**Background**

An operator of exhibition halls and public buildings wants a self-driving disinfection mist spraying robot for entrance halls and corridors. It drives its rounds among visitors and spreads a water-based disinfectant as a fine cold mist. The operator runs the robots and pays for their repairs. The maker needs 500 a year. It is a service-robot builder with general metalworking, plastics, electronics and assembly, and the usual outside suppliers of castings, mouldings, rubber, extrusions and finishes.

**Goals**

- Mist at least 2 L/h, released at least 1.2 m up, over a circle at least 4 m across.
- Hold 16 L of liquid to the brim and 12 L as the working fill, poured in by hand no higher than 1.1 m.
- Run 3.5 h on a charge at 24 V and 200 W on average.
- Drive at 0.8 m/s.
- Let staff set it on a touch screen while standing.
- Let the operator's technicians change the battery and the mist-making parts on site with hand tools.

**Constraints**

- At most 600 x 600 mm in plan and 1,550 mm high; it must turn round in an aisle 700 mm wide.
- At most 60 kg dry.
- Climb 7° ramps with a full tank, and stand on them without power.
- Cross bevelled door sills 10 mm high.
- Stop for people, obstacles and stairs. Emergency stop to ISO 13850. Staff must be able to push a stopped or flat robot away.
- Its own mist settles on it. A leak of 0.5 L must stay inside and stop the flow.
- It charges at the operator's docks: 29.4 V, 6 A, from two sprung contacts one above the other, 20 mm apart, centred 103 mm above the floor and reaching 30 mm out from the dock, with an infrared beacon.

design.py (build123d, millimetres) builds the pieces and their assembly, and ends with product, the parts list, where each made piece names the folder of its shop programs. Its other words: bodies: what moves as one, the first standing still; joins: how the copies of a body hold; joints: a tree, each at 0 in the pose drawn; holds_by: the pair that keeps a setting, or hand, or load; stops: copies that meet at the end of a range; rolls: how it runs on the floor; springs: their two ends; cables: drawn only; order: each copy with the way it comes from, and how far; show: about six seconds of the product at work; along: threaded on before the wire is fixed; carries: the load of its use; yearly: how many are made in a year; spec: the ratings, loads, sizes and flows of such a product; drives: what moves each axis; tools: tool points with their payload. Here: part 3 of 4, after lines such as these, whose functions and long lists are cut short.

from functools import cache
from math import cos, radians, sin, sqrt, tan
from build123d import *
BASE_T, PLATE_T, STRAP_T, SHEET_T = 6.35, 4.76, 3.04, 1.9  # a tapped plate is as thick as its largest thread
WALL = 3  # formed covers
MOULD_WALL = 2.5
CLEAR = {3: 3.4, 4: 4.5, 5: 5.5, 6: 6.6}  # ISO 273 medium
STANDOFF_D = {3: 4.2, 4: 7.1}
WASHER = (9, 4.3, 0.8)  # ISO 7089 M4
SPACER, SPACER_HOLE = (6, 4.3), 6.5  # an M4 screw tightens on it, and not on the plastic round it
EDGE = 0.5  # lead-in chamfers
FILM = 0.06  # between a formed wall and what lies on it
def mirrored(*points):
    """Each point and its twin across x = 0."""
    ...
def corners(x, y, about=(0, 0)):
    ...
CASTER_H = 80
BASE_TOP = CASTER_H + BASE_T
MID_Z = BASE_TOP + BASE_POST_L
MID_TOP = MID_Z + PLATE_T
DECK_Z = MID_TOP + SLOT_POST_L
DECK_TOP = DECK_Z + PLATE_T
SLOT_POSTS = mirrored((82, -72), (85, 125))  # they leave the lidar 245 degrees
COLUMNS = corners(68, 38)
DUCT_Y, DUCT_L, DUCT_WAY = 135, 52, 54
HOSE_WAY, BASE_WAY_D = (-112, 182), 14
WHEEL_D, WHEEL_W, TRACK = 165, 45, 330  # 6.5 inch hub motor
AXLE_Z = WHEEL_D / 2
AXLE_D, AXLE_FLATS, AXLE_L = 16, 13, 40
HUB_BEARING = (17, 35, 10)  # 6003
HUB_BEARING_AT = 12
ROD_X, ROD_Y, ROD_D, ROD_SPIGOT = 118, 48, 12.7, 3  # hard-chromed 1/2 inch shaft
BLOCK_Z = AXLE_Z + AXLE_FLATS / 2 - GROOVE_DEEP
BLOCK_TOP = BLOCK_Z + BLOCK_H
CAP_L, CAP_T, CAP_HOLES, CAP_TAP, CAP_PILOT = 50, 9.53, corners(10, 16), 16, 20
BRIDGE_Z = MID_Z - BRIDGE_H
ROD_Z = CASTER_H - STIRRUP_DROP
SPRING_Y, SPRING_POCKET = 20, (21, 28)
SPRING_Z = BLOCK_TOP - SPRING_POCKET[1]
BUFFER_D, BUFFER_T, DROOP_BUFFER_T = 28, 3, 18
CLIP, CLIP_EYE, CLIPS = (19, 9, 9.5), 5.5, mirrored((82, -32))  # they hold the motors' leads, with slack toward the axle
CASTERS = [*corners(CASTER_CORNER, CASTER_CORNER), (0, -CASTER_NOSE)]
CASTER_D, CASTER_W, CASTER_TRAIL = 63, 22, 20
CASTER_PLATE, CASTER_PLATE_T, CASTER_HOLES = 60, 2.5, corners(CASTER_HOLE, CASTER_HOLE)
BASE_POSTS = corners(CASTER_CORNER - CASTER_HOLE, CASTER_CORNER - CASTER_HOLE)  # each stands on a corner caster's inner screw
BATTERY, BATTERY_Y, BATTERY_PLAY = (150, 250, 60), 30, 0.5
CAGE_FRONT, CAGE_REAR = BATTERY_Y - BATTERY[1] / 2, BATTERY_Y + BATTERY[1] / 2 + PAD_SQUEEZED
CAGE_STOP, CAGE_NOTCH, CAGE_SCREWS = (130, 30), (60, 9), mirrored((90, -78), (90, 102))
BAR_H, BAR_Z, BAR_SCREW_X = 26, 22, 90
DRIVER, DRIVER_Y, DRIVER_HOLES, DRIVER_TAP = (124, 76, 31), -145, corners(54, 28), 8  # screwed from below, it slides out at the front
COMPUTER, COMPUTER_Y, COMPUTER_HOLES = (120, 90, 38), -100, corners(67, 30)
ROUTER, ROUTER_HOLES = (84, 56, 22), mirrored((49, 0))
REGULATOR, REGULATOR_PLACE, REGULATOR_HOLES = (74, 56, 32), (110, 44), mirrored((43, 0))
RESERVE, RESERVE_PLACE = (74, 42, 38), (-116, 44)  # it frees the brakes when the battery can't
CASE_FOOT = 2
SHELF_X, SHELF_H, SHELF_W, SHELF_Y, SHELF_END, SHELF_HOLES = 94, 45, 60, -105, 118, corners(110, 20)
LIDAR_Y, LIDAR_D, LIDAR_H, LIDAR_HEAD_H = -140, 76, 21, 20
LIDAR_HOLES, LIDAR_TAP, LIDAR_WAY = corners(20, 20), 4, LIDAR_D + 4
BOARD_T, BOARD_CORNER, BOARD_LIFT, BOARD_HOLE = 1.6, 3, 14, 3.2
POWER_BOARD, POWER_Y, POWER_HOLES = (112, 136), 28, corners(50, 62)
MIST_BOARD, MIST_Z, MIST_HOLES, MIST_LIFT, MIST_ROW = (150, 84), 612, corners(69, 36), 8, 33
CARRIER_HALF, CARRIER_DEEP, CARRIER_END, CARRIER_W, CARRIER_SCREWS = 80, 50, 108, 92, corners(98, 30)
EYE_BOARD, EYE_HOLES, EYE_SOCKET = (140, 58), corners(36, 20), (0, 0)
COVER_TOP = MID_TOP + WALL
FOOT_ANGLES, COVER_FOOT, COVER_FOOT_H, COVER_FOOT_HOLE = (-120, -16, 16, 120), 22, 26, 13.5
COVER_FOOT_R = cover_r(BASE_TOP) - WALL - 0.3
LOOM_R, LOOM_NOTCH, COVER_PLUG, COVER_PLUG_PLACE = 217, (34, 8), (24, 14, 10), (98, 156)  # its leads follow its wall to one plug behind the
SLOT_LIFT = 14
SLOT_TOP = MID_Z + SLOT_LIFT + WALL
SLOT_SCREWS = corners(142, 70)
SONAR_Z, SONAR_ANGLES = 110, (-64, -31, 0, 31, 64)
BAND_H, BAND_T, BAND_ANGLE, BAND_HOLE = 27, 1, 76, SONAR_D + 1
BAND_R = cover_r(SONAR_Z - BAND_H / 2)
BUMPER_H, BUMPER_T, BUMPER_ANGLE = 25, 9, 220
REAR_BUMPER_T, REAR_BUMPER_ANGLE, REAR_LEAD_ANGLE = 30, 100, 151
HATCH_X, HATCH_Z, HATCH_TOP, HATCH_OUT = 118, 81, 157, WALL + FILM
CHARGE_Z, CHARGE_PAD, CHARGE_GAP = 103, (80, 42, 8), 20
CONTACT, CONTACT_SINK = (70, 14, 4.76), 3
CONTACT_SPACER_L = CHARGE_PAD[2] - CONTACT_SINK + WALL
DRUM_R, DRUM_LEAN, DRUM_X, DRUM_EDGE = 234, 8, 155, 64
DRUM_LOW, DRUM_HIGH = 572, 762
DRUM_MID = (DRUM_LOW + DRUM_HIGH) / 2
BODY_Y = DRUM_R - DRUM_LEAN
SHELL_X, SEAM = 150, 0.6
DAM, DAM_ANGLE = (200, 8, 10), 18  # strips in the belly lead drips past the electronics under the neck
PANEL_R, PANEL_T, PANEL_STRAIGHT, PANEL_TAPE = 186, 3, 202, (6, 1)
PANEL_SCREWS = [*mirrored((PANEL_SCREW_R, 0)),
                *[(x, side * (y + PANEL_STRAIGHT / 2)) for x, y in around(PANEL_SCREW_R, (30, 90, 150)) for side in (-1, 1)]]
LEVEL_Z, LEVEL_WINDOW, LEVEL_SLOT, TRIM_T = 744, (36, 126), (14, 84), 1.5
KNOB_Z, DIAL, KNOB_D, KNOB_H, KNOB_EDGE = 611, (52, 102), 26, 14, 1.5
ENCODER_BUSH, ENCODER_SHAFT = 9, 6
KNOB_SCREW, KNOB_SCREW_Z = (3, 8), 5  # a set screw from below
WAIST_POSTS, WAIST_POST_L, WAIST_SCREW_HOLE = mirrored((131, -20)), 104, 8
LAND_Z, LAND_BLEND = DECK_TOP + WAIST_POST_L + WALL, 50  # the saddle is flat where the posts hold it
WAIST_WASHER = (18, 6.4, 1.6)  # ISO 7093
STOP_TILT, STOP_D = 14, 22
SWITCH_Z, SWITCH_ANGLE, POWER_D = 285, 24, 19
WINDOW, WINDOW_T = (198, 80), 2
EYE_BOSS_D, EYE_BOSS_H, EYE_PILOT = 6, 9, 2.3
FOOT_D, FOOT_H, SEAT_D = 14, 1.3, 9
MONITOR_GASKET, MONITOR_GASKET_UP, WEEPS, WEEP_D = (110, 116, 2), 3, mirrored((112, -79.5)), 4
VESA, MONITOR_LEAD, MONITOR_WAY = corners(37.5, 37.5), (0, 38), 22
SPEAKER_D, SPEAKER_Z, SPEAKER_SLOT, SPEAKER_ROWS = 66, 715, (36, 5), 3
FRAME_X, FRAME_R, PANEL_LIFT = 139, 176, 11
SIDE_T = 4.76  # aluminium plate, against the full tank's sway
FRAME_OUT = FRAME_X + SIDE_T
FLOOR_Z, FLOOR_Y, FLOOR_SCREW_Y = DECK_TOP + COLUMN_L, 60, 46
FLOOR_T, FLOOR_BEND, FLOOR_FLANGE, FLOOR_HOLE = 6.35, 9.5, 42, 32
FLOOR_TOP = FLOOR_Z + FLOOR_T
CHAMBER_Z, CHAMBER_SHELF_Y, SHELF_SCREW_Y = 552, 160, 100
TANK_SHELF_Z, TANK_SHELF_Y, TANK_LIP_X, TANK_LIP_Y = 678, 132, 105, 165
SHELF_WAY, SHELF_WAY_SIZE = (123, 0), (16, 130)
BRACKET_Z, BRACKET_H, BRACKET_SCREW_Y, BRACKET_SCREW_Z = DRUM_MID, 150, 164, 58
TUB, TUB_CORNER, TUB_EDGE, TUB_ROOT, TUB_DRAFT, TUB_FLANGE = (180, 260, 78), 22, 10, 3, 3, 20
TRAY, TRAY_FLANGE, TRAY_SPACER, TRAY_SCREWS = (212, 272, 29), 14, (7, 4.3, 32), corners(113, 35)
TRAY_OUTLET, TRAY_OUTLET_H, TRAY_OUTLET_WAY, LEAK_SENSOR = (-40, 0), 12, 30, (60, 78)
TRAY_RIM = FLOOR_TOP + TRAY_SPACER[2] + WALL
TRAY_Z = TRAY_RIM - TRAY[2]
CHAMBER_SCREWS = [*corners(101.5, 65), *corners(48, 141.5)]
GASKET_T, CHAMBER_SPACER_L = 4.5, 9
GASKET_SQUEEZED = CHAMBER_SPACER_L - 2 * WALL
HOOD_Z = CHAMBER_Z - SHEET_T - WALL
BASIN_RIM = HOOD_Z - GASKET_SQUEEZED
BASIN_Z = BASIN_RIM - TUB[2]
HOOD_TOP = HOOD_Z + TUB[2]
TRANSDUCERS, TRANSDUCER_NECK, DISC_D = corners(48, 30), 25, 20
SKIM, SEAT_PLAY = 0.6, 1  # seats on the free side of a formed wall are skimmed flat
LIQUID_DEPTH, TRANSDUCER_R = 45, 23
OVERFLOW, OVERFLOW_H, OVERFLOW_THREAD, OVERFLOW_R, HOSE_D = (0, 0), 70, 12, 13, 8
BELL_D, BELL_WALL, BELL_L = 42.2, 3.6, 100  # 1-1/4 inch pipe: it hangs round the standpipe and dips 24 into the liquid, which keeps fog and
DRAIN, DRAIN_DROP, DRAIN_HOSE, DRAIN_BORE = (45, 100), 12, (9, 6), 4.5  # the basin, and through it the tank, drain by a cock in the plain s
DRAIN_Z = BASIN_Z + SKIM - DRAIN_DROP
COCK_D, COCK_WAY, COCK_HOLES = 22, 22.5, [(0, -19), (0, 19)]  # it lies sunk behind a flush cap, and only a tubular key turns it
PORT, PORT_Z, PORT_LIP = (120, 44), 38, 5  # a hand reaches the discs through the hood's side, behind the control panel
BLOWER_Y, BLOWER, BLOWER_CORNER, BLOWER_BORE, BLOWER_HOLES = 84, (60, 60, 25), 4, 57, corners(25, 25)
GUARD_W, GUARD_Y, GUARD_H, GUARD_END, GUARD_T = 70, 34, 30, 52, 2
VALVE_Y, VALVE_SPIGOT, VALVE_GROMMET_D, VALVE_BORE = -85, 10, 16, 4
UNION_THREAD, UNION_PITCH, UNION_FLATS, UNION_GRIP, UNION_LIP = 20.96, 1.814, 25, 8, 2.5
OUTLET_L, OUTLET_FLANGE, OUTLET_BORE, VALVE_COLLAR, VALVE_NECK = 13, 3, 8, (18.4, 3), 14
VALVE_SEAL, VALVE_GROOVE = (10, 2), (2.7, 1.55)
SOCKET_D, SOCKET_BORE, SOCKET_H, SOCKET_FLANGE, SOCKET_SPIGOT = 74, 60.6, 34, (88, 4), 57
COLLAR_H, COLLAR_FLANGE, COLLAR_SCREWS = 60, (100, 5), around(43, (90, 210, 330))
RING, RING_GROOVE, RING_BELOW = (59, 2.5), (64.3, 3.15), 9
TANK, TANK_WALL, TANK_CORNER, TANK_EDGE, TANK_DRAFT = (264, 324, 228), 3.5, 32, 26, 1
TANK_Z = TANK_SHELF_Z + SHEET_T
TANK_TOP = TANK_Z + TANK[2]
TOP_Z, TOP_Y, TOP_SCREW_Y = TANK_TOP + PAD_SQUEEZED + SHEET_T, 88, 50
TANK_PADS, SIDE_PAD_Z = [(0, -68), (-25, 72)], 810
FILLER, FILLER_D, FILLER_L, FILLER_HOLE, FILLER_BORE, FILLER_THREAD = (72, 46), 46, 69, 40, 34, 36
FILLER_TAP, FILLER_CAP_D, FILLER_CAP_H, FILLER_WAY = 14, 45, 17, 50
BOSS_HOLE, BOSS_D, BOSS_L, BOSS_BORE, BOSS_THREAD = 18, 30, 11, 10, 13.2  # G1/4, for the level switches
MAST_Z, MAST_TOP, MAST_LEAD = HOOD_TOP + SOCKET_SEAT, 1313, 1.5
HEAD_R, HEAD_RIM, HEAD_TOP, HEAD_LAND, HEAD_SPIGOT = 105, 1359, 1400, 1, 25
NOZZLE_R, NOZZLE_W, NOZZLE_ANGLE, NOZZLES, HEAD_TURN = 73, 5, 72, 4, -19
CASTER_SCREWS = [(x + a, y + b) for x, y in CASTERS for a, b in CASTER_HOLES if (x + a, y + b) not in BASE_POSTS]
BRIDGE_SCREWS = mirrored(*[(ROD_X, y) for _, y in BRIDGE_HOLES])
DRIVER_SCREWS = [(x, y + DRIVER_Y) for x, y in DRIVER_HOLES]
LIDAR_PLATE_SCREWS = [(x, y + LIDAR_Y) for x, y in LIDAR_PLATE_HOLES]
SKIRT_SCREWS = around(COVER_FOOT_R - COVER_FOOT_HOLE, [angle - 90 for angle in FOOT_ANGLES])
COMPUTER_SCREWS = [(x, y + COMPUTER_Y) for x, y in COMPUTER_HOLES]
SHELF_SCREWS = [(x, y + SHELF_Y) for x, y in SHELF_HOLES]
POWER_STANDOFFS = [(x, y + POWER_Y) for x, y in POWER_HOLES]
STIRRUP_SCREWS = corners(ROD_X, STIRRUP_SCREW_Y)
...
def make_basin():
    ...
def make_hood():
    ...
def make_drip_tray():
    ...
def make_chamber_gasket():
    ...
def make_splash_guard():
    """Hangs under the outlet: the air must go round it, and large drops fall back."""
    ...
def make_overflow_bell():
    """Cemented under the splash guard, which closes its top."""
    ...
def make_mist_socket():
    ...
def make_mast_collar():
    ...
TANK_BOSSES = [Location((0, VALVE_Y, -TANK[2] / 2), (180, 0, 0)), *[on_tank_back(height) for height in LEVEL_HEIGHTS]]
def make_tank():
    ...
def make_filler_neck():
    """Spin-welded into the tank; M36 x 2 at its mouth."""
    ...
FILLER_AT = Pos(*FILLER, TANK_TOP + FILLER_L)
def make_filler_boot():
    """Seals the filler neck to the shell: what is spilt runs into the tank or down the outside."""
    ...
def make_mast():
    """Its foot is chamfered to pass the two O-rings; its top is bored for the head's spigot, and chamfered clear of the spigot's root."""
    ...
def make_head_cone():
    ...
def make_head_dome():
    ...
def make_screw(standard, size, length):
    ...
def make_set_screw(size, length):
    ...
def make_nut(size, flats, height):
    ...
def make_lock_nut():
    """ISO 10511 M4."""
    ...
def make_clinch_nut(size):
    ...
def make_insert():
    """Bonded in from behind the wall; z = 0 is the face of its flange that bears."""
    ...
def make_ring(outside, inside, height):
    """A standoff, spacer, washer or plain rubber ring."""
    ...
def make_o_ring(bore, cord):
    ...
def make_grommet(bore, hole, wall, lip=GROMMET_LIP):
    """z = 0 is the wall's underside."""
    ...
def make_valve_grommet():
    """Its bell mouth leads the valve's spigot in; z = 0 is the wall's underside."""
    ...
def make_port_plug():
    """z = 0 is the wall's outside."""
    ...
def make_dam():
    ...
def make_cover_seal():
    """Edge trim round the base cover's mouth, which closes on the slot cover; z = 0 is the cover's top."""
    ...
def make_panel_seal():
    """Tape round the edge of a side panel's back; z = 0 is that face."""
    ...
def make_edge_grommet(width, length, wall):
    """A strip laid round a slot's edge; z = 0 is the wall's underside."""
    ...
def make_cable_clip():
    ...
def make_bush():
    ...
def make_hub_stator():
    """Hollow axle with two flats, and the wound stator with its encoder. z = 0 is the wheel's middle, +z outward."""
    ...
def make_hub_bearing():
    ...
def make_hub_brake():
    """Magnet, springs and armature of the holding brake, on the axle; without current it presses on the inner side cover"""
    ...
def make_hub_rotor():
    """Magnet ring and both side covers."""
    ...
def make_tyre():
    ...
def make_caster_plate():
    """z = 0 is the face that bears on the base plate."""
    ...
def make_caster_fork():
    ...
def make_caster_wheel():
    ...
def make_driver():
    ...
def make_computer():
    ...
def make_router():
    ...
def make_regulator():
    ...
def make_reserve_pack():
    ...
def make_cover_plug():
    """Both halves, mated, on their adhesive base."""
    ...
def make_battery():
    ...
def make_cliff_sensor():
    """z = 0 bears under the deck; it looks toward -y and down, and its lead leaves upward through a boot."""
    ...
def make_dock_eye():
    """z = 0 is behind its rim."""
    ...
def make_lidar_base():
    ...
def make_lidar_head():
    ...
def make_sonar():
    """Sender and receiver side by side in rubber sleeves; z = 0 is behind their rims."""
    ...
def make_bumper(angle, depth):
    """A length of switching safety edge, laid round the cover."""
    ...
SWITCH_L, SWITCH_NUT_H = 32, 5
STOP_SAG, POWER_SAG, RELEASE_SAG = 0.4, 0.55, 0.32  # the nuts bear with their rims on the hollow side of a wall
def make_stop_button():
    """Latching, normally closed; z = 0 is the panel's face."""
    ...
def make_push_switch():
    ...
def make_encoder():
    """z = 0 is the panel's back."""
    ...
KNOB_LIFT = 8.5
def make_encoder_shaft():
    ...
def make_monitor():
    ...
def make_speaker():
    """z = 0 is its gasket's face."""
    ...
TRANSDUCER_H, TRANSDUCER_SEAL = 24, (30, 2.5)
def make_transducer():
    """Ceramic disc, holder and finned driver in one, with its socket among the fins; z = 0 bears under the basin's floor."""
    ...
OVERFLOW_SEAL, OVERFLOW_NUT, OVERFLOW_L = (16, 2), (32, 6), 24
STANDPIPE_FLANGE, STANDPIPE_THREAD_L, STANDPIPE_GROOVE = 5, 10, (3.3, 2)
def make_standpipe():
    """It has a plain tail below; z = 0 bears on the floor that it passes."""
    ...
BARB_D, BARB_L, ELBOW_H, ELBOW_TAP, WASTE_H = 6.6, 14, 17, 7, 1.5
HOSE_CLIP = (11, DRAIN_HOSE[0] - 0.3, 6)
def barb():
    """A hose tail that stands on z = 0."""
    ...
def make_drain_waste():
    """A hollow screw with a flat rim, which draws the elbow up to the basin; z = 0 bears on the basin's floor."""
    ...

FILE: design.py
def make_drain_elbow():
    """z = 0 bears under the basin's floor; its tail points to +x."""
    neck, groove = OVERFLOW_THREAD / 2, OVERFLOW_SEAL[0] / 2
    with BuildPart() as elbow:
        with Locations(facing((OVERFLOW_R - 1, 0, -DRAIN_DROP), (1, 0, 0))):
            add(barb())
        add(turned((0, -ELBOW_H), (OVERFLOW_R, -ELBOW_H), (OVERFLOW_R, 0), (groove + 2.7, 0), (groove + 2.7, -1.6), (groove, -1.6), (groove, 0),
                   (neck, 0), (neck, -ELBOW_TAP), (4, -ELBOW_TAP), (4, 2 - ELBOW_H), (0, 2 - ELBOW_H)))
        with Locations(facing((0, 0, -DRAIN_DROP), (1, 0, 0))):
            Cylinder(DRAIN_BORE / 2, OVERFLOW_R + BARB_L, align=LOW, mode=Mode.SUBTRACT)
    return elbow.part


TRAY_BORE, TRAY_GRIP = 8, 7


def make_tray_waste():
    """A hollow screw with a round bore, whose driver's slot lets the last film in; z = 0 bears on the tray's floor."""
    neck, end = OVERFLOW_THREAD / 2, 1 - WALL - ELBOW_TAP
    with BuildPart() as waste:
        add(turned((0, WASTE_H), (neck + 3, WASTE_H), (neck + 4, 0.5), (neck + 4, 0), (neck, 0), (neck, end), (0, end)))
        Hole(TRAY_BORE / 2)
        Box(2 * OVERFLOW_R, 2, WASTE_H, align=LOW, mode=Mode.SUBTRACT)
    return waste.part


def make_tray_tail():
    """z = 0 bears under the tray's floor."""
    neck, groove, foot = OVERFLOW_THREAD / 2, OVERFLOW_SEAL[0] / 2, ELBOW_TAP + 3
    with BuildPart() as tail:
        with Locations(Location((0, 0, -foot), (180, 0, 0))):
            add(barb())
        add(turned((0, -foot), (OVERFLOW_R, -foot), (OVERFLOW_R, 0), (groove + 2.7, 0), (groove + 2.7, -1.6), (groove, -1.6), (groove, 0),
                   (neck, 0), (neck, -ELBOW_TAP), (0, -ELBOW_TAP)))
        Hole(DRAIN_BORE / 2)
    return tail.part


def make_tray_outlet():
    """An overflow tube that plugs the waste; z = 0 is the tray's floor."""
    grip, bore = TRAY_BORE / 2 + 0.2, DRAIN_BORE / 2
    return turned((bore, -TRAY_GRIP), (grip - 0.6, -TRAY_GRIP), (grip, 2 - TRAY_GRIP), (grip, WASTE_H), (grip + 2, WASTE_H), (grip + 3, TRAY_OUTLET_H),
                  (grip, TRAY_OUTLET_H), (bore, WASTE_H))


COCK_FLANGE, COCK_NECK, COCK_L, COCK_SEAT, COCK_PORT, COCK_PIN = 3, 10, 14, 6, (3.5, 4), (6, 1.6)  # port and stop pin: radius of the place, diameter
COCK_SINK, COCK_MOUTH, COCK_BORE, COCK_KEY, COCK_CAP = 36, 6, 18, (10, 6), (3, 7)  # key: flats, height; cap: head, thread


def make_drain_cock():
    """A quarter-turn disc cock at the bottom of its shield; z = 0 is the valve's back, and its flange bears on the side plate."""
    mouth = COCK_SINK + COCK_MOUTH
    with BuildPart() as cock:
        with BuildSketch(Plane.XY.offset(COCK_SINK)):
            SlotOverall(2 * COCK_HOLES[1][1] + 12, 12, rotation=90)
            add(holes(COCK_HOLES, CLEAR[4]), mode=Mode.SUBTRACT)
        extrude(amount=COCK_FLANGE)
        Cylinder(COCK_D / 2, mouth, align=LOW)
        Cylinder(COCK_D / 4, COCK_NECK, align=HIGH)
        with Locations(Location((0, 0, -COCK_NECK), (180, 0, 0))):
            add(barb())
        add(turned((0, COCK_SEAT), (7.5, COCK_SEAT), (7.5, COCK_L - 2), (6.5, COCK_L - 2), (6.5, COCK_L), (COCK_BORE / 2, COCK_L), (COCK_BORE / 2, mouth), (0, mouth)), mode=Mode.SUBTRACT)
        add(turned((0, -COCK_NECK - BARB_L), (DRAIN_BORE / 2, -COCK_NECK - BARB_L), (DRAIN_BORE / 2, 1), (5.7, 1), (5.7, COCK_SEAT - 2), (0, COCK_SEAT - 2)), mode=Mode.SUBTRACT)
        with Locations((0, COCK_PORT[0], COCK_SEAT)):
            Cylinder(COCK_PORT[1] / 2, COCK_SEAT - 2, align=HIGH, mode=Mode.SUBTRACT)
        with Locations((0, -COCK_PIN[0], COCK_SEAT)):
            Cylinder(COCK_PIN[1] / 2, 1.2, align=LOW)
    return cock.part


def make_cock_knob():
    """Disc, hexagon for the key and hose tail in one. Drawn shut: its port lies a quarter turn from the cock's."""
    low, top, (pin_r, pin_d) = COCK_SEAT + 0.02, COCK_L + COCK_KEY[1], COCK_PIN
    with BuildPart() as knob:
        add(turned((0, low), (7.45, low), (7.45, COCK_L - 2.05), (6.45, COCK_L - 2.05), (6.45, COCK_L), (0, COCK_L)))
        with BuildSketch(Plane.XY.offset(COCK_L)):
            RegularPolygon(COCK_KEY[0] / 2, 6, major_radius=False)
        extrude(amount=COCK_KEY[1])
        with Locations((0, 0, top)):
            add(barb())
        with BuildSketch(Plane.XY.offset(low)):
            SlotArc(Edge.make_circle(pin_r, start_angle=180, end_angle=270), pin_d + 0.04)
        extrude(amount=1.3, mode=Mode.SUBTRACT)
        add(turned((0, low + 2), (5.7, low + 2), (5.7, low + 5), (DRAIN_BORE / 2, low + 6), (DRAIN_BORE / 2, top + BARB_L), (0, top + BARB_L)), mode=Mode.SUBTRACT)
        with Locations((COCK_PORT[0], 0, low)):
            Cylinder(COCK_PORT[1] / 2, 3, align=LOW, mode=Mode.SUBTRACT)
    return knob.part


def make_drain_cap():
    """z = 0 is its seal's face."""
    (head, length), r = COCK_CAP, COCK_BORE / 2
    with BuildPart() as cap:
        add(turned((0, head), (COCK_D / 2 - EDGE, head), (COCK_D / 2, head - EDGE), (COCK_D / 2, 0), (r, 0), (r, 1 - length), (r - 1, -length), (0, -length)))
        with BuildSketch(Plane.XY.offset(head)):
            RegularPolygon(4, 6, major_radius=False)
        extrude(amount=-length, mode=Mode.SUBTRACT)
    return cap.part


def make_blower_frame():
    with BuildPart() as frame:
        with BuildSketch():
            RectangleRounded(*BLOWER[:2], BLOWER_CORNER)
            Circle(BLOWER_BORE / 2, mode=Mode.SUBTRACT)
            add(holes(BLOWER_HOLES, CLEAR[4]), mode=Mode.SUBTRACT)
        extrude(amount=BLOWER[2])
        with Locations((0, 0, 1)):
            Cylinder(13, 3, align=LOW)
            with PolarLocations(20, 4):
                Box(18, 3, 3, align=LOW)
        add(turned((0, 4), (4, 4), (4, 14), (6, 14), (6, 16), (0, 16)))
    return frame.part


def make_blower_wheel():
    with BuildPart() as wheel:
        add(turned((4.05, 4.5), (13, 4.5), (13, 23), (0, 23), (0, 16.1), (6.5, 16.1), (6.5, 13.9), (4.05, 13.9)))
        with PolarLocations(19, 7):
            with Locations(Location((0, 0, 14), (40, 0, 0))):
                Box(16, 15, 1)
    return wheel.part


UNION_Z = TANK_Z - OUTLET_L
VALVE_STUD = VALVE_COLLAR[1] + UNION_LIP + 0.5
VALVE_Z = UNION_Z - VALVE_STUD
VALVE_H, VALVE_COIL_X = 26, 56
VALVE_REACH = VALVE_Z - HOOD_TOP + 14


def make_tank_boss():
    """z = 0 lies on the tank's outside."""
    bore, spigot = BOSS_BORE / 2, BOSS_HOLE / 2 - 0.1
    return turned((bore, -TANK_WALL), (spigot, -TANK_WALL), (spigot, 0), (BOSS_D / 2, 0), (BOSS_D / 2, BOSS_L), (BOSS_THREAD / 2, BOSS_L), (BOSS_THREAD / 2, 0), (bore, 0))

def make_outlet_boss():
    """z = 0 lies on the tank's outside."""
    bore, spigot, r = OUTLET_BORE / 2, BOSS_HOLE / 2 - 0.1, UNION_THREAD / 2
    return turned((bore, -TANK_WALL), (spigot, -TANK_WALL), (spigot, 0), (BOSS_D / 2, 0), (BOSS_D / 2, OUTLET_FLANGE), (r, OUTLET_FLANGE),
                  (r, OUTLET_L - 1), (r - 1, OUTLET_L), (bore, OUTLET_L))


LEVEL_SWITCH_H = 10


def make_level_switch():
    """Its prism reaches into the liquid; z = 0 is the shoulder under its hexagon."""
    with BuildPart() as switch:
        with BuildSketch():
            RegularPolygon(19 / 2, 6, major_radius=False)
        extrude(amount=LEVEL_SWITCH_H)
        add(turned((0, 0), (BOSS_THREAD / 2, 0), (BOSS_THREAD / 2, -9), (3.5, -9), (3.5, -17), (0, -20.5)))
    return switch.part


def make_valve():
    """z = 0 is the shoulder under its neck; its collar's face has the O-ring's groove."""
    collar, under, groove, floor = VALVE_COLLAR[0] / 2, VALVE_STUD - VALVE_COLLAR[1], VALVE_SEAL[0] / 2, VALVE_STUD - VALVE_GROOVE[1]
    with BuildPart() as valve:
        add(turned((0, VALVE_STUD), (groove, VALVE_STUD), (groove, floor), (groove + VALVE_GROOVE[0], floor), (groove + VALVE_GROOVE[0], VALVE_STUD),
                   (collar, VALVE_STUD), (collar, under), (VALVE_NECK / 2, under), (VALVE_NECK / 2, 0), (13, 0), (13, -VALVE_H),
                   (VALVE_SPIGOT / 2, -VALVE_H), (VALVE_SPIGOT / 2, 4 - VALVE_REACH), (VALVE_SPIGOT / 2 - 2, -VALVE_REACH), (0, -VALVE_REACH)))
        with Locations(facing((0, 0, -VALVE_H / 2), (1, 0, 0))):
            Cylinder(8, VALVE_COIL_X, align=LOW)
        with Locations((VALVE_COIL_X, 0, -VALVE_H / 2)):
            Box(34, 26, 24, align=(Align.MAX, Align.CENTER, Align.CENTER))
        Hole(VALVE_BORE / 2)
    return valve.part


def make_valve_nut():
    """Captive under the valve's collar; z = 0 is the collar's face."""
    with BuildPart() as nut:
        with Locations((0, 0, -VALVE_COLLAR[1] - UNION_LIP)):
            add(make_nut(VALVE_NECK + 0.2, UNION_FLATS, UNION_LIP + VALVE_COLLAR[1] + UNION_GRIP))
        Cylinder(VALVE_COLLAR[0] / 2 + 0.1, VALVE_COLLAR[1], align=HIGH, mode=Mode.SUBTRACT)
        with Locations((0, 0, -1.5)):
            Cylinder(UNION_THREAD / 2, 2 * UNION_GRIP, align=LOW, mode=Mode.SUBTRACT)
    return nut.part


LEVEL_SENSOR = (26, 7)


def make_level_sensor():
    with BuildPart() as sensor:
        Cylinder(LEVEL_SENSOR[0] / 2, LEVEL_SENSOR[1], align=LOW)
        chamfer(sensor.edges().sort_by(Axis.Z)[-1], 1)
    return sensor.part


def make_filler_cap():
    """Vented, and turned by a rib between two finger wells; z = 0 is its seal's face."""
    r = FILLER_CAP_D / 2
    with BuildPart() as cap:
        add(turned((0, FILLER_CAP_H), (r - 2, FILLER_CAP_H), (r, FILLER_CAP_H - 2), (r, 0), (FILLER_THREAD / 2, 0), (FILLER_THREAD / 2, -10), (14, -10), (14, 5), (0, 5)))
        with BuildSketch(Plane.XY.offset(FILLER_CAP_H)):
            Circle(r - 3)
            Rectangle(5, 2 * r, mode=Mode.SUBTRACT)
        extrude(amount=-10, mode=Mode.SUBTRACT)
        Hole(0.75)
    return cap.part


# ---------------------------------------------------------------- places

FLIP, HALF_TURN = Rot(180, 0, 0), Rot(0, 0, 180)
SIDES = (Rot(0, 0, 180), Rot(0, 0, 0))  # the -x side, then the +x side


def upright(points, z):
    return [Pos(x, y, z) for x, y in points]


def hanging(points, z):
    return [Pos(x, y, z) * FLIP for x, y in points]


def on(place, points, z=0, turn=Rot(0, 0, 0)):
    return [place * Pos(x, y, z) * turn for x, y in points]


def sideways(x, y=0, z=DRUM_MID):
    """A place on the +x side that looks outward, with its own x along the robot's y and its own y up."""
    return facing((x, y, z), (1, 0, 0), (0, 1, 0))


RODS = [(ROD_X, -ROD_Y), (ROD_X, ROD_Y)]
HUBS = [side * sideways(TRACK / 2, 0, AXLE_Z) for side in SIDES]
CAP_Z = AXLE_Z - AXLE_FLATS / 2 - CAP_T
BASE_SONARS = [level_on_cover(a, SONAR_Z, BAND_R + BAND_T) if abs(a) < BAND_ANGLE / 2 else on_cover(a, SONAR_Z) for a in SONAR_ANGLES]
CONTACT_Z = CHARGE_PAD[2] - CONTACT_SINK
POWER_BOARD_AT = Pos(0, POWER_Y, DECK_Z + BOARD_LIFT)
BATTERY_AT, COMPUTER_AT, DRIVER_AT = Pos(0, BATTERY_Y, BASE_TOP), Pos(0, COMPUTER_Y, DECK_TOP), Pos(0, DRIVER_Y, BASE_TOP)
BAR_AT, BAR_SCREWS = facing((0, CAGE_REAR, BASE_TOP + BAR_Z), (0, 1, 0), (1, 0, 0)), mirrored((BAR_SCREW_X, 0))
REGULATOR_AT, RESERVE_AT = [Pos(*place, DECK_TOP) * Rot(0, 0, 90) for place in (REGULATOR_PLACE, RESERVE_PLACE)]
LIDAR_AT, COVER_PLUG_AT = Pos(0, LIDAR_Y, MID_Z), Pos(*COVER_PLUG_PLACE, MID_Z) * FLIP
COVER_FEET = [Rot(0, 0, angle) * Pos(0, -COVER_FOOT_R, BASE_TOP) for angle in FOOT_ANGLES]
ROUTER_AT = Pos(0, SHELF_Y, DECK_TOP + SHELF_H + SHEET_T)
STOP_AT, RELEASE_AT, POWER_AT = HALF_TURN * STOP_SEAT, HALF_TURN * RELEASE_SEAT, HALF_TURN * on_waist(SWITCH_ANGLE, SWITCH_Z)
SIDE_PLATES = [side * sideways(FRAME_X) for side in SIDES]
CONTROL_AT, PLAIN_AT = [side * sideways(SHELL_X) for side in SIDES]
KNOB_AT = CONTROL_AT * Pos(0, KNOB_Z - DRUM_MID)
CARRIER_AT = facing((FRAME_OUT + SHEET_T, 0, MIST_Z), (-1, 0, 0), (0, -1, 0))
MIST_BOARD_AT = sideways(FRAME_OUT - CARRIER_DEEP + MIST_LIFT, 0, MIST_Z)
BRACKETS = [half * Pos(0, 0, BRACKET_Z) * turn for half in SIDES for turn in (Rot(0, 0, 0), Rot(0, 180, 0))]  # two in front, two behind
BRACKET_NUTS = [b * facing((FRAME_X - SHEET_T, BRACKET_SCREW_Y, z), (-1, 0, 0)) for b in BRACKETS for z in (-BRACKET_SCREW_Z, BRACKET_SCREW_Z)]
FRAME_POINTS = [(side, way * y, z) for z, y in FRAME_ROWS.values() for side in (-1, 1) for way in (-1, 1)]
MONITOR_AT, MONITOR_BACK = HALF_TURN * FACET_AT * Pos(0, 0, FOOT_H + FILM), MOULD_WALL + FOOT_H
EYE_BOARD_AT = FACE_AT * Pos(0, 0, -VISOR_FLOOR - EYE_BOSS_H - BOARD_T)
BASIN_AT = Pos(0, 0, BASIN_RIM) * FLIP
BASIN_SENSOR_Z = BASIN_Z + WALL + LIQUID_DEPTH
BASIN_SENSOR_AT = facing((TUB[0] / 2 - (BASIN_RIM - WALL - BASIN_SENSOR_Z) * tan(radians(TUB_DRAFT)), OVERFLOW[1], BASIN_SENSOR_Z), (cos(radians(TUB_DRAFT)), 0, -sin(radians(TUB_DRAFT)))) * Pos(0, 0, FILM)
TANK_AT = Pos(0, 0, TANK_Z + TANK[2] / 2)
OVERFLOW_AT, TRAY_WASTE_AT, TRAY_TAIL_AT = Pos(*OVERFLOW, BASIN_Z + WALL), Pos(*TRAY_OUTLET, TRAY_Z + WALL), Pos(*TRAY_OUTLET, TRAY_Z)
LEAK_SENSOR_AT, FRONT_LEAK_AT = hanging([LEAK_SENSOR, (LEAK_SENSOR[0], -LEAK_SENSOR[1])], TRAY_Z)
ELBOW_AT, COCK_AT = Pos(*DRAIN, BASIN_Z + SKIM), sideways(FRAME_OUT - COCK_SINK, DRAIN[1], DRAIN_Z)
HOSE_AT = sideways(DRAIN[0] + OVERFLOW_R, DRAIN[1], DRAIN_Z)
HOSE_L = FRAME_OUT - COCK_SINK - COCK_NECK - DRAIN[0] - OVERFLOW_R
PORT_AT = HALF_TURN * sideways(TUB[0] / 2 - (PORT_Z - WALL) * tan(radians(TUB_DRAFT)), 0, HOOD_Z + PORT_Z) * Rot(-TUB_DRAFT, 0, 0)
CHAMBER_FOOT = CHAMBER_Z - SHEET_T - CHAMBER_SPACER_L
SPEAKER_AT = facing((0, BODY_Y - WALL, SPEAKER_Z), (0, -1, 0))
BLOWER_AT = Pos(0, BLOWER_Y, HOOD_TOP - SKIM)
KNOB_SCREW_AT = KNOB_AT * facing((0, -ENCODER_SHAFT / 2 - KNOB_SCREW[1], KNOB_LIFT + KNOB_SCREW_Z), (0, -1, 0))
HEAD_AT = Pos(0, 0, HEAD_RIM) * Rot(0, 0, HEAD_TURN)

# Where the copies of the many-fold pieces stand, in the order of their numbers
PLACES = {
    "Bush": [p for side in SIDES for p in [*on(side, RODS, BLOCK_TOP), *on(side, RODS, BLOCK_Z, FLIP)]],
    "Buffer": [p for side in SIDES for p in on(side, RODS, BRIDGE_Z - BUFFER_T)],
    "Droop buffer": [p for side in SIDES for p in on(side, RODS, ROD_Z + DROOP_BUFFER_T, FLIP)],
    "Guide rod": [p for side in SIDES for p in on(side, RODS, ROD_Z)],
    "Wheel spring": [p for side in SIDES for p in on(side, [(ROD_X, -SPRING_Y), (ROD_X, SPRING_Y)], SPRING_Z)],
    "Rod screw": [p for side in SIDES for p in on(side, RODS, MID_Z)],
    "Rod stirrup": hanging(mirrored((ROD_X, 0)), CASTER_H),
    "Stirrup screw": hanging(STIRRUP_SCREWS, CASTER_H - STRAP_T),
    "Axle screw": [p for side in SIDES for p in on(side * Pos(ROD_X, 0), CAP_HOLES, CAP_Z, FLIP)],
    "Hub bearing": [hub * Pos(0, 0, z) for hub in HUBS for z in (-HUB_BEARING_AT - HUB_BEARING[2], HUB_BEARING_AT)],
    "Caster screw": hanging(CASTER_SCREWS, CASTER_H - CASTER_PLATE_T),
    "Base screw": hanging(corners(ROD_X, ROD_Y), ROD_Z - STRAP_T),
    "Base post": upright(BASE_POSTS, BASE_TOP),
    "Post screw": hanging(BASE_POSTS, CASTER_H - CASTER_PLATE_T),
    "Cover bracket": COVER_FEET,
    "Skirt nut": upright(SKIRT_SCREWS, BASE_TOP + SHEET_T),
    "Skirt screw": hanging(SKIRT_SCREWS, CASTER_H),
    "Drop sensor": CLIFFS,
    "Sensor screw": hanging(CLIFF_SCREWS, DECK_Z - CASE_FOOT),
    "Cage nut": on(BAR_AT, BAR_SCREWS, -SHEET_T, FLIP),
    "Cage screw": [*upright(CAGE_SCREWS, BASE_TOP + SHEET_T), *on(BAR_AT, BAR_SCREWS, STRAP_T)],
    "Hatch insert": [place * Pos(0, 0, -HATCH_OUT - WALL) * FLIP for place in HATCH_SCREWS],
    "Hatch screw": HATCH_SCREWS,
    "Dock eye": DOCK_EYES,
    "Cable clip": hanging(CLIPS, MID_Z),
    "Driver screw": hanging(DRIVER_SCREWS, CASTER_H),
    "Slot standoff": upright(SLOT_SCREWS, MID_Z),
    "Slot post": upright(SLOT_POSTS, MID_TOP),
    "Slot post screw": [*hanging(SLOT_POSTS, MID_Z), *upright(SLOT_POSTS, DECK_TOP)],
    "Lidar screw": on(LIDAR_AT, LIDAR_HOLES, -STRAP_T, FLIP),
    "Lidar plate screw": hanging(LIDAR_PLATE_SCREWS, MID_Z - STRAP_T),
    "Mid screw": upright([*BASE_POSTS, *BRIDGE_SCREWS], MID_TOP),
    "Sonar": [*BASE_SONARS, CHEST_AT, *REAR_SONARS],
    "Contact": on(CHARGE_AT, CONTACT_ROWS, CONTACT_Z),
    "Contact screw": on(CHARGE_AT, CONTACT_ROWS, CONTACT_Z + CONTACT[2]),
    "Contact spacer": on(CHARGE_AT, CONTACT_ROWS, CONTACT_Z, FLIP),
    "Contact washer": on(CHARGE_AT, CONTACT_ROWS, -WALL - FILM, FLIP),
    "Contact nut": on(CHARGE_AT, CONTACT_ROWS, -WALL - FILM - WASHER[2], FLIP),
    "Cover screw": upright(SLOT_SCREWS, SLOT_TOP),
    "Column": upright(COLUMNS, DECK_TOP),
    "Waist post": upright(WAIST_POSTS, DECK_TOP),
    "Column screw": hanging(COLUMNS, DECK_Z),
    "Deck screw": hanging(WAIST_POSTS, DECK_Z),
    "Board standoff": upright(POWER_STANDOFFS, DECK_Z),
    "Carrier standoff": on(MIST_BOARD_AT, MIST_HOLES, -MIST_LIFT),
    "Board screw": [*on(POWER_BOARD_AT, POWER_HOLES, BOARD_T), *on(MIST_BOARD_AT, MIST_HOLES, BOARD_T)],
    "Unit screw": [*upright(COMPUTER_SCREWS, DECK_TOP + CASE_FOOT), *on(ROUTER_AT, ROUTER_HOLES, CASE_FOOT), *upright(SHELF_SCREWS, DECK_TOP + SHEET_T),
                   *upright(REGULATOR_SCREWS + RESERVE_SCREWS, DECK_TOP + CASE_FOOT), *upright(LUG_SCREWS, DECK_TOP + SHEET_T)],
    "Waist bracket": [HALF_TURN * lug for lug in LUGS],
    "Waist nut": [HALF_TURN * lug * LUG_NUT * Pos(0, 0, -SHEET_T) * FLIP for lug in LUGS],
    "Service screw": [HALF_TURN * seat for seat in LUG_SEATS],
    "Router nut": on(ROUTER_AT, ROUTER_HOLES, -SHEET_T, FLIP),
    "Waist washer": upright(WAIST_POSTS, LAND_Z + 2 * FILM),
    "Waist screw": upright(WAIST_POSTS, LAND_Z + 2 * FILM + WAIST_WASHER[2]),
    "Floor screw": upright(COLUMNS, FLOOR_TOP),
    "Tray spacer": upright(TRAY_SCREWS, FLOOR_TOP),
    "Tray screw": upright(TRAY_SCREWS, TRAY_RIM),
    "Carrier nut": [*on(CARRIER_AT, CARRIER_SCREWS, SHEET_T + SIDE_T), *on(COCK_AT, COCK_HOLES, COCK_SINK - SIDE_T, FLIP)],
    "Carrier screw": on(CARRIER_AT, CARRIER_SCREWS, 0, FLIP),
    "Cock screw": on(COCK_AT, COCK_HOLES, COCK_SINK + COCK_FLANGE),
    "Hose clip": [HOSE_AT * Pos(0, 0, 2), HOSE_AT * Pos(0, 0, HOSE_L - 2) * FLIP],
    "Overflow seal": [TRAY_TAIL_AT * Pos(0, 0, -0.8), ELBOW_AT * Pos(0, 0, -0.8)],
    "Frame nut": [facing((side * (FRAME_X - (FLOOR_T if k < 4 else SHEET_T)), y, z), (-side, 0, 0)) for k, (side, y, z) in enumerate(FRAME_POINTS)],
    "Flange screw": [facing((side * FRAME_OUT, y, z), (side, 0, 0)) for side, y, z in FRAME_POINTS[:4]],
    "Frame screw": [facing((side * FRAME_OUT, y, z), (side, 0, 0)) for side, y, z in FRAME_POINTS[4:]],
    "Panel standoff": [p for plate in SIDE_PLATES for p in on(plate, PANEL_SCREWS)],
    "Panel screw": [p for panel in (CONTROL_AT, PLAIN_AT) for p in on(panel, PANEL_SCREWS, PANEL_T)],
    "Chamber nut": upright(CHAMBER_SCREWS, CHAMBER_Z),
    "Chamber spacer": hanging(CHAMBER_SCREWS, CHAMBER_Z - SHEET_T),
    "Chamber washer": hanging(CHAMBER_SCREWS, CHAMBER_FOOT),
    "Chamber screw": hanging(CHAMBER_SCREWS, CHAMBER_FOOT - WASHER[2]),
    "Transducer": upright(TRANSDUCERS, BASIN_Z + SKIM),
    "Transducer seal": upright(TRANSDUCERS, BASIN_Z + SKIM - 1),
    "Transducer nut": upright(TRANSDUCERS, BASIN_Z + WALL),
    "Blower washer": [*on(BLOWER_AT, BLOWER_HOLES, SKIM - WALL, FLIP), *on(BLOWER_AT, BLOWER_HOLES, BLOWER[2])],
    "Blower screw": on(BLOWER_AT, BLOWER_HOLES, SKIM - WALL - WASHER[2], FLIP),
    "Blower nut": on(BLOWER_AT, BLOWER_HOLES, BLOWER[2] + WASHER[2]),
    "Tank boss": [TANK_AT * place for place in TANK_BOSSES[1:]],
    "Level switch": [TANK_AT * place * Pos(0, 0, BOSS_L) for place in TANK_BOSSES[1:]],
    "Dam": [half * Pos(0, DRUM_LEAN, DRUM_LOW) * Rot(-DAM_ANGLE, 0, 0) * Pos(0, 0, WALL - DRUM_R) for half in SIDES[::-1]],
    "Collar nut": hanging(COLLAR_SCREWS, TOP_Z - SHEET_T),
    "Collar screw": upright(COLLAR_SCREWS, TOP_Z + COLLAR_FLANGE[1]),
    "Shell bracket": BRACKETS,
    "Bracket nut": BRACKET_NUTS,
    "Bracket screw": [nut * Pos(0, 0, -SHEET_T - SIDE_T) * FLIP for nut in BRACKET_NUTS],
    "Eye screw": on(EYE_BOARD_AT, EYE_HOLES, 0, FLIP),
    "Monitor gasket": [MONITOR_AT * Pos(0, 0, z) for z in (-MONITOR_GASKET[2], MOULD_WALL)],
    "Monitor screw": on(MONITOR_AT, VESA, -WALL - FOOT_H - FILM, FLIP),
    "Pad": [BAR_AT * FLIP, *[plate * Pos(0, SIDE_PAD_Z - DRUM_MID) * FLIP for plate in SIDE_PLATES], *hanging(TANK_PADS, TOP_Z - SHEET_T)],
}

# Standard parts by the job that they do
SCREWS = {"Rod screw": ("ISO7380", 6, 16), "Axle screw": ("ISO4762", 6, 20), "Caster screw": ("ISO7380", 6, 8), "Base screw": ("ISO7380", 6, 16),
          "Hatch screw": ("ISO7380", 4, 10), "Driver screw": ("ISO7380", 4, 12), "Slot post screw": ("ISO7380", 6, 16), "Lidar screw": ("ISO7380", 3, 6),
          "Mid screw": ("ISO7380", 6, 16), "Contact screw": ("ISO10642", 4, 20), "Cover screw": ("ISO7380", 4, 8), "Column screw": ("ISO7380", 6, 16),
          "Deck screw": ("ISO7380", 6, 16), "Board screw": ("ISO7380", 3, 8), "Unit screw": ("ISO7380", 4, 6), "Waist screw": ("ISO7380", 6, 16),
          "Floor screw": ("ISO7380", 6, 16), "Tray screw": ("ISO10642", 4, 40), "Carrier screw": ("ISO7380", 4, 10), "Frame screw": ("ISO7380", 5, 10),
          "Panel screw": ("ISO7380", 4, 10), "Chamber screw": ("ISO7380", 4, 16), "Blower screw": ("ISO7380", 4, 35), "Collar screw": ("ISO7380", 4, 10),
          "Bracket screw": ("ISO7380", 4, 10), "Eye screw": ("TAPPING", 2.9, 9.5), "Monitor screw": ("ISO7380", 4, 16), "Stirrup screw": ("ISO7380", 6, 10),
          "Sensor screw": ("ISO7380", 4, 6), "Cage screw": ("ISO7380", 4, 8), "Service screw": ("ISO7380", 4, 8), "Cock screw": ("ISO7380", 4, 12),
          "Post screw": ("ISO7380", 6, 20), "Skirt screw": ("ISO7380", 4, 12), "Lidar plate screw": ("ISO7380", 4, 8), "Flange screw": ("ISO7380", 5, 16)}
CLINCH_NUTS = {"Router nut": 4, "Frame nut": 5, "Carrier nut": 4, "Chamber nut": 4, "Collar nut": 4, "Bracket nut": 4, "Cage nut": 4, "Waist nut": 4, "Skirt nut": 4}
STANDOFFS = {"Slot standoff": (4, SLOT_LIFT), "Board standoff": (3, BOARD_LIFT), "Carrier standoff": (3, MIST_LIFT), "Panel standoff": (4, PANEL_LIFT)}
FASTENERS = {**{name: make_screw(*size) for name, size in SCREWS.items()},
             **{name: make_clinch_nut(size) for name, size in CLINCH_NUTS.items()},
             **{name: make_ring(STANDOFF_D[size], size, length) for name, (size, length) in STANDOFFS.items()}}


def every(name, piece=None):
    return copies(PLACES[name], FASTENERS[name] if piece is None else piece)


def copies(places, piece):
    return [place * piece for place in places]


if __name__ == "__main__":
    assembly = Compound(children=[
        Pos(0, 0, CASTER_H) * make_base_plate(),  # Base plate-1
        *every("Rod stirrup", make_rod_stirrup()),  # Rod stirrup
        *every("Stirrup screw"),  # Stirrup screw
        *copies([side * Pos(ROD_X, 0, BLOCK_Z) for side in SIDES], make_wheel_block()),  # Wheel block
        *every("Bush", make_bush()),  # Bush
        *copies(HUBS, make_hub_stator()),  # Hub stator
        *copies(HUBS, make_hub_brake()),  # Hub brake
        *every("Hub bearing", make_hub_bearing()),  # Hub bearing
        *copies(HUBS, make_hub_rotor()),  # Hub rotor
        *copies(HUBS, make_tyre()),  # Tyre
        *copies([side * Pos(ROD_X, 0, CAP_Z) for side in SIDES], make_axle_cap()),  # Axle cap
        *every("Axle screw"),  # Axle screw
        *every("Guide rod", make_guide_rod()),  # Guide rod
        *every("Buffer", make_ring(BUFFER_D, ROD_D - 0.7, BUFFER_T)),  # Buffer
        *every("Droop buffer", make_ring(BUFFER_D, ROD_D - 0.7, DROOP_BUFFER_T)),  # Droop buffer
        *every("Wheel spring", make_wheel_spring()),  # Wheel spring
        *copies([side * Pos(ROD_X, 0, BRIDGE_Z) for side in SIDES], make_spring_bridge()),  # Spring bridge
        *every("Rod screw"),  # Rod screw
        *copies(upright(CASTERS, CASTER_H), make_caster_plate()),  # Caster plate
        *copies(upright(CASTERS, CASTER_H), make_caster_fork()),  # Caster fork
        *copies([sideways(x, y + CASTER_TRAIL, CASTER_D / 2) for x, y in CASTERS], make_caster_wheel()),  # Caster wheel
        *every("Caster screw"),  # Caster screw
        *every("Base post", make_base_post()),  # Base post
        *every("Base screw"),  # Base screw
        *every("Post screw"),  # Post screw
        Pos(*HOSE_WAY, CASTER_H) * make_grommet(HOSE_D, BASE_WAY_D, BASE_T, 1.2),  # Base grommet-1
        *every("Drop sensor", make_cliff_sensor()),  # Drop sensor
        *every("Sensor screw"),  # Sensor screw
        Pos(0, 0, BASE_TOP) * make_battery_cage(),  # Battery cage-1
        *every("Cage nut"),  # Cage nut
        *every("Cage screw"),  # Cage screw
        BATTERY_AT * make_battery(),  # Battery-1
        BAR_AT * make_battery_bar(),  # Battery bar-1
        Location() * make_battery_hatch(),  # Battery hatch-1
        *every("Dock eye", make_dock_eye()),  # Dock eye
        *every("Hatch insert", make_insert()),  # Hatch insert
        *every("Pad", make_pad()),  # Pad
        *every("Hatch screw"),  # Hatch screw
        DRIVER_AT * make_driver(),  # Motor driver-1
        *every("Driver screw"),  # Driver screw
        Pos(0, 0, MID_Z) * make_mid_plate(),  # Mid plate-1
        Pos(0, DUCT_Y, MID_Z) * make_grommet(DUCT_WAY - 4, DUCT_WAY, PLATE_T),  # Duct grommet-1
        *every("Cable clip", make_cable_clip()),  # Cable clip
        COVER_PLUG_AT * make_cover_plug(),  # Cover plug-1
        *every("Slot standoff"),  # Slot standoff
        *every("Slot post", make_slot_post()),  # Slot post
        *every("Slot post screw"),  # Slot post screw
        *every("Mid screw"),  # Mid screw
        LIDAR_AT * Pos(0, 0, -STRAP_T) * make_lidar_plate(),  # Lidar plate-1
        LIDAR_AT * make_lidar_base(),  # Lidar base-1
        LIDAR_AT * Pos(0, 0, LIDAR_H) * make_lidar_head(),  # Lidar head-1
        *every("Lidar screw"),  # Lidar screw
        *every("Lidar plate screw"),  # Lidar plate screw
        Location() * make_base_cover(),  # Base cover-1
        Pos(0, 0, COVER_TOP) * make_cover_seal(),  # Cover seal-1
        *every("Cover bracket", make_cover_bracket()),  # Cover bracket
        *every("Skirt nut"),  # Skirt nut
        *every("Skirt screw"),  # Skirt screw
        Pos(0, 0, SONAR_Z) * make_sensor_band(),  # Sensor band-1
        *every("Sonar", make_sonar()),  # Sonar
        Location() * make_bumper(BUMPER_ANGLE, BUMPER_T),  # Bumper-1

        HALF_TURN * make_bumper(REAR_BUMPER_ANGLE, REAR_BUMPER_T),  # Rear bumper-1
        CHARGE_AT * make_charge_pad(),  # Charge pad-1
        *every("Contact", make_contact()),  # Contact
        *every("Contact screw"),  # Contact screw
        *every("Contact spacer", make_ring(*SPACER, CONTACT_SPACER_L)),  # Contact spacer
        *every("Contact washer", make_ring(*WASHER)),  # Contact washer
        *every("Contact nut", make_lock_nut()),  # Contact nut
        Location() * make_slot_cover(),  # Slot cover-1
        *every("Cover screw"),  # Cover screw
        *copies([Pos(0, DUCT_Y, SLOT_TOP - WALL), Pos(0, BLOWER_Y, HOOD_TOP - WALL - DUCT_L)], make_duct()),  # Duct
        Pos(0, 0, DECK_Z) * make_deck(),  # Deck-1
        *every("Column", make_column()),  # Column
        *every("Waist post", make_waist_post()),  # Waist post
        *every("Column screw"),  # Column screw
        *every("Deck screw"),  # Deck screw
        *every("Board standoff"),  # Board standoff
        POWER_BOARD_AT * make_power_board(),  # Power board-1
        *every("Board screw"),  # Board screw
        COMPUTER_AT * make_computer(),  # Computer-1
        Pos(0, SHELF_Y, DECK_TOP) * make_router_shelf(),  # Router shelf-1
        *every("Router nut"),  # Router nut
        ROUTER_AT * make_router(),  # Router-1
        REGULATOR_AT * make_regulator(),  # Regulator-1
        RESERVE_AT * make_reserve_pack(),  # Reserve pack-1
        *every("Unit screw"),  # Unit screw
        Location() * make_front_waist(),  # Front waist-1
        HALF_TURN * make_rear_waist(),  # Rear waist-1
        *every("Waist bracket", make_waist_bracket()),  # Waist bracket
        *every("Waist nut"),  # Waist nut
        *every("Service screw"),  # Service screw
        STOP_AT * make_stop_button(),  # Stop button-1
        STOP_AT * Pos(0, 0, -WALL - STOP_SAG) * FLIP * make_nut(STOP_D, 27, SWITCH_NUT_H),  # Stop button nut-1
        RELEASE_AT * make_push_switch(),  # Release button-1
        RELEASE_AT * Pos(0, 0, -WALL - RELEASE_SAG) * FLIP * make_nut(POWER_D, 24, SWITCH_NUT_H),  # Release button nut-1
        POWER_AT * make_push_switch(),  # Power switch-1
        POWER_AT * Pos(0, 0, -WALL - POWER_SAG) * FLIP * make_nut(POWER_D, 24, SWITCH_NUT_H),  # Power switch nut-1
        *every("Waist washer", make_ring(*WAIST_WASHER)),  # Waist washer
        *every("Waist screw"),  # Waist screw
        *copies([Location(), HALF_TURN], make_neck_trim()),  # Neck trim
        Pos(0, 0, FLOOR_Z) * make_body_floor(),  # Body floor-1
        *every("Floor screw"),  # Floor screw
        *every("Tray spacer", make_ring(*TRAY_SPACER)),  # Tray spacer
        Pos(0, 0, TRAY_RIM) * FLIP * make_drip_tray(),  # Drip tray-1
        *every("Tray screw"),  # Tray screw
        TRAY_WASTE_AT * make_tray_waste(),  # Tray waste-1
        TRAY_TAIL_AT * make_tray_tail(),  # Tray tail-1
        TRAY_WASTE_AT * make_tray_outlet(),  # Tray outlet-1
        *copies(SIDE_PLATES, make_side_plate()),  # Side plate
        *every("Panel standoff"),  # Panel standoff
        *every("Frame nut"),  # Frame nut
        *every("Flange screw"),  # Flange screw
        *every("Frame screw"),  # Frame screw
        CARRIER_AT * make_board_carrier(),  # Board carrier-1
        *every("Carrier nut"),  # Carrier nut
        *every("Carrier standoff"),  # Carrier standoff
        *every("Carrier screw"),  # Carrier screw
        MIST_BOARD_AT * make_mist_board(),  # Mist board-1
        Pos(0, 0, CHAMBER_Z) * FLIP * make_chamber_shelf(),  # Chamber shelf-1
        Pos(*SHELF_WAY, CHAMBER_Z - SHEET_T) * make_edge_grommet(*SHELF_WAY_SIZE, SHEET_T),  # Edge grommet-1
        *every("Chamber nut"),  # Chamber nut
        BASIN_AT * make_basin(),  # Basin-1
        *every("Transducer", make_transducer()),  # Transducer
        *every("Transducer seal", make_o_ring(*TRANSDUCER_SEAL)),  # Transducer seal
        *every("Transducer nut", make_nut(TRANSDUCER_NECK, 32, 6)),  # Transducer nut
        OVERFLOW_AT * make_standpipe(),  # Overflow-1
        OVERFLOW_AT * Pos(0, 0, STANDPIPE_GROOVE[1] / 2) * make_o_ring(*TRANSDUCER_SEAL),  # Standpipe seal-1
        *every("Overflow seal", make_o_ring(*OVERFLOW_SEAL)),  # Overflow seal
        Pos(*OVERFLOW, BASIN_Z + SKIM) * FLIP * make_nut(TRANSDUCER_NECK, *OVERFLOW_NUT),  # Overflow nut-1
        Pos(*DRAIN, BASIN_Z + WALL) * make_drain_waste(),  # Drain waste-1
        ELBOW_AT * make_drain_elbow(),  # Drain elbow-1
        HOSE_AT * make_ring(*DRAIN_HOSE, HOSE_L),  # Drain hose-1
        *every("Hose clip", make_ring(*HOSE_CLIP)),  # Hose clip
        COCK_AT * make_drain_cock(),  # Drain cock-1
        COCK_AT * make_cock_knob(),  # Cock knob-1
        COCK_AT * Pos(0, 0, COCK_SINK + COCK_MOUTH) * make_drain_cap(),  # Drain cap-1
        *every("Cock screw"),  # Cock screw
        *copies([BASIN_SENSOR_AT, LEAK_SENSOR_AT, FRONT_LEAK_AT], make_level_sensor()),  # Level sensor
        Pos(0, 0, BASIN_RIM - (GASKET_T - GASKET_SQUEEZED) / 2) * make_chamber_gasket(),  # Chamber gasket-1
        Pos(0, 0, HOOD_Z) * make_hood(),  # Hood-1
        PORT_AT * make_port_plug(),  # Port plug-1
        Pos(0, 0, HOOD_TOP - WALL) * FLIP * make_splash_guard(),  # Splash guard-1
        Pos(*OVERFLOW, HOOD_TOP - WALL - GUARD_H - GUARD_T - BELL_L) * make_overflow_bell(),  # Overflow bell-1
        Pos(0, 0, HOOD_TOP) * make_mist_socket(),  # Mist socket-1
        *copies([Pos(0, 0, z - RING_BELOW) for z in (HOOD_TOP + SOCKET_H, TOP_Z + COLLAR_H)], make_o_ring(*RING)),  # Mast ring
        BLOWER_AT * make_blower_frame(),  # Blower frame-1
        BLOWER_AT * make_blower_wheel(),  # Blower wheel-1
        *every("Blower washer", make_ring(*WASHER)),  # Blower washer
        *every("Blower screw"),  # Blower screw
        *every("Blower nut", make_lock_nut()),  # Blower nut
        Pos(0, VALVE_Y, HOOD_TOP - WALL) * make_valve_grommet(),  # Valve grommet-1
        *every("Chamber spacer", make_ring(*SPACER, CHAMBER_SPACER_L)),  # Chamber spacer
        *every("Chamber washer", make_ring(*WASHER)),  # Chamber washer
        *every("Chamber screw"),  # Chamber screw
        Pos(0, 0, TANK_SHELF_Z) * make_tank_shelf(),  # Tank shelf-1
        TANK_AT * make_tank(),  # Tank-1
        Pos(*FILLER, TANK_TOP) * make_filler_neck(),  # Filler neck-1
        *every("Tank boss", make_tank_boss()),  # Tank boss
        TANK_AT * TANK_BOSSES[0] * make_outlet_boss(),  # Outlet boss-1
        *every("Level switch", make_level_switch()),  # Level switch
        Pos(0, VALVE_Y, VALVE_Z) * make_valve(),  # Valve-1
        Pos(0, VALVE_Y, UNION_Z) * make_valve_nut(),  # Valve nut-1
        Pos(0, VALVE_Y, UNION_Z - VALVE_GROOVE[1] / 2) * make_o_ring(*VALVE_SEAL),  # Valve seal-1
        Pos(0, 0, TOP_Z) * FLIP * make_top_bridge(),  # Top bridge-1
        *every("Collar nut"),  # Collar nut
        Pos(0, 0, TOP_Z) * make_mast_collar(),  # Mast collar-1
        *every("Collar screw"),  # Collar screw
        Location() * make_front_shell(),  # Front shell-1
        HALF_TURN * make_rear_shell(),  # Rear shell-1
        Location() * make_crown_seal(),  # Crown seal-1
        *every("Dam", make_dam()),  # Dam
        *every("Shell bracket", make_shell_bracket()),  # Shell bracket
        *every("Bracket nut"),  # Bracket nut
        *every("Bracket screw"),  # Bracket screw
        FACE_AT * make_visor(),  # Visor-1
        FACE_AT * Pos(0, 0, -WINDOW_T) * make_eye_window(),  # Eye window-1
        *copies(on(FACE_AT, EYES, -WINDOW_T), make_eye_diffuser()),  # Eye diffuser
        EYE_BOARD_AT * make_eye_board(),  # Eye board-1
        *every("Eye screw"),  # Eye screw
        MONITOR_AT * make_monitor_housing(),  # Monitor housing-1
        MONITOR_AT * Pos(0, 0, MONITOR_BACK) * make_monitor(),  # Monitor-1
        *every("Monitor gasket", make_monitor_gasket()),  # Monitor gasket
        *every("Monitor screw"),  # Monitor screw
        SPEAKER_AT * make_speaker(),  # Speaker-1
        CONTROL_AT * make_control_panel(),  # Control panel-1
        PLAIN_AT * make_plain_panel(),  # Plain panel-1
        *copies([CONTROL_AT, PLAIN_AT], make_panel_seal()),  # Panel seal
        *every("Panel screw"),  # Panel screw
        CONTROL_AT * Pos(0, LEVEL_Z - DRUM_MID, PANEL_T) * make_level_window(),  # Level window-1
        KNOB_AT * Pos(0, 0, PANEL_T) * make_dial(),  # Dial-1
        KNOB_AT * make_encoder(),  # Encoder-1
        KNOB_AT * make_encoder_shaft(),  # Encoder shaft-1
        KNOB_AT * Pos(0, 0, PANEL_T + TRIM_T) * make_nut(ENCODER_BUSH, 12, 2),  # Encoder nut-1
        KNOB_AT * Pos(0, 0, KNOB_LIFT) * make_knob(),  # Knob-1
        KNOB_SCREW_AT * make_set_screw(*KNOB_SCREW),  # Knob screw-1
        FILLER_AT * make_filler_boot(),  # Filler boot-1
        FILLER_AT * make_filler_cap(),  # Filler cap-1
        Pos(0, 0, MAST_Z) * make_mast(),  # Mast-1
        Pos(0, 0, MAST_TOP) * make_head_cone(),  # Head cone-1
        HEAD_AT * make_head_dome(),  # Head dome-1
    ])


# ---------------------------------------------------------------- the product

UP, DOWN = [0, 0, 1], [0, 0, -1]
WHITE, BLUE, STEEL = "#f4f2ec plastic", "#4a7ba6 paint", "dark grey paint"
HUB_MOTOR = "hub servo motor 6.5 inch 24 V 150 W with solid tyre, Hall sensors, 4096-count encoder and spring-applied holding brake 6 N m"
CASTER = "swivel castor 63 mm, polyurethane tread, 60 kg"
LIDAR = "360 degree lidar 20 m 5 V 2 W with brushless motor"
BLOWER_UNIT = "axial fan 60 x 25 IP68 with brushless motor 24 V 3 W"
ENCODER = "rotary encoder 24 detents 5 V with M9 bush"
DRAIN_COCK = "lockshield quarter-turn ceramic disc drain cock for a loose key, with panel flange and 6 mm hose tails"
VALVE = "zero-pressure solenoid valve with G1/2 union nut, 4 mm seat, normally closed 24 V 5 W"


def made(name, material, finish, *threads):
    return name, {"folder": name.lower().replace(" ", "_"), "material": material, "finish": finish, **({"threads": list(threads)} if threads else {})}


def bought(name, what, material, finish, grams, *threads):
    return name, {"bought": what, "material": material, "finish": finish, "grams": grams, **({"threads": list(threads)} if threads else {})}


def thread(male, d, pitch, z0, z1, at=(0, 0)):
    return {"male": male, "d": d, "pitch": pitch, "from": [*at, z0], "to": [*at, z1]}


def named(name, *numbers):
    """These copies of a piece, or all of them."""
    return [f"{name}-{n}" for n in numbers or range(1, len(PLACES[name]) + 1)]


def span(name, first, count):
    return named(name, *range(first, first + count))


def way(place, sign=1):
    return [sign * v for v in Plane(place).z_dir]


def put(names, direction=UP, travel=150):
    return {"put": [names] if isinstance(names, str) else names, "from": direction, "travel": travel}


def fit(name, first=1, count=None, sign=1, travel=30):
    """Steps that bring copies in along their own axes: one step for all that come the same way."""
    ways = {}
    for n, place in list(enumerate(PLACES[name], 1))[first - 1:][:count]:
        ways.setdefault(tuple(round(v, 5) + 0 for v in way(place, sign)), []).append(f"{name}-{n}")
    return [put(names, list(direction), travel) for direction, names in ways.items()]
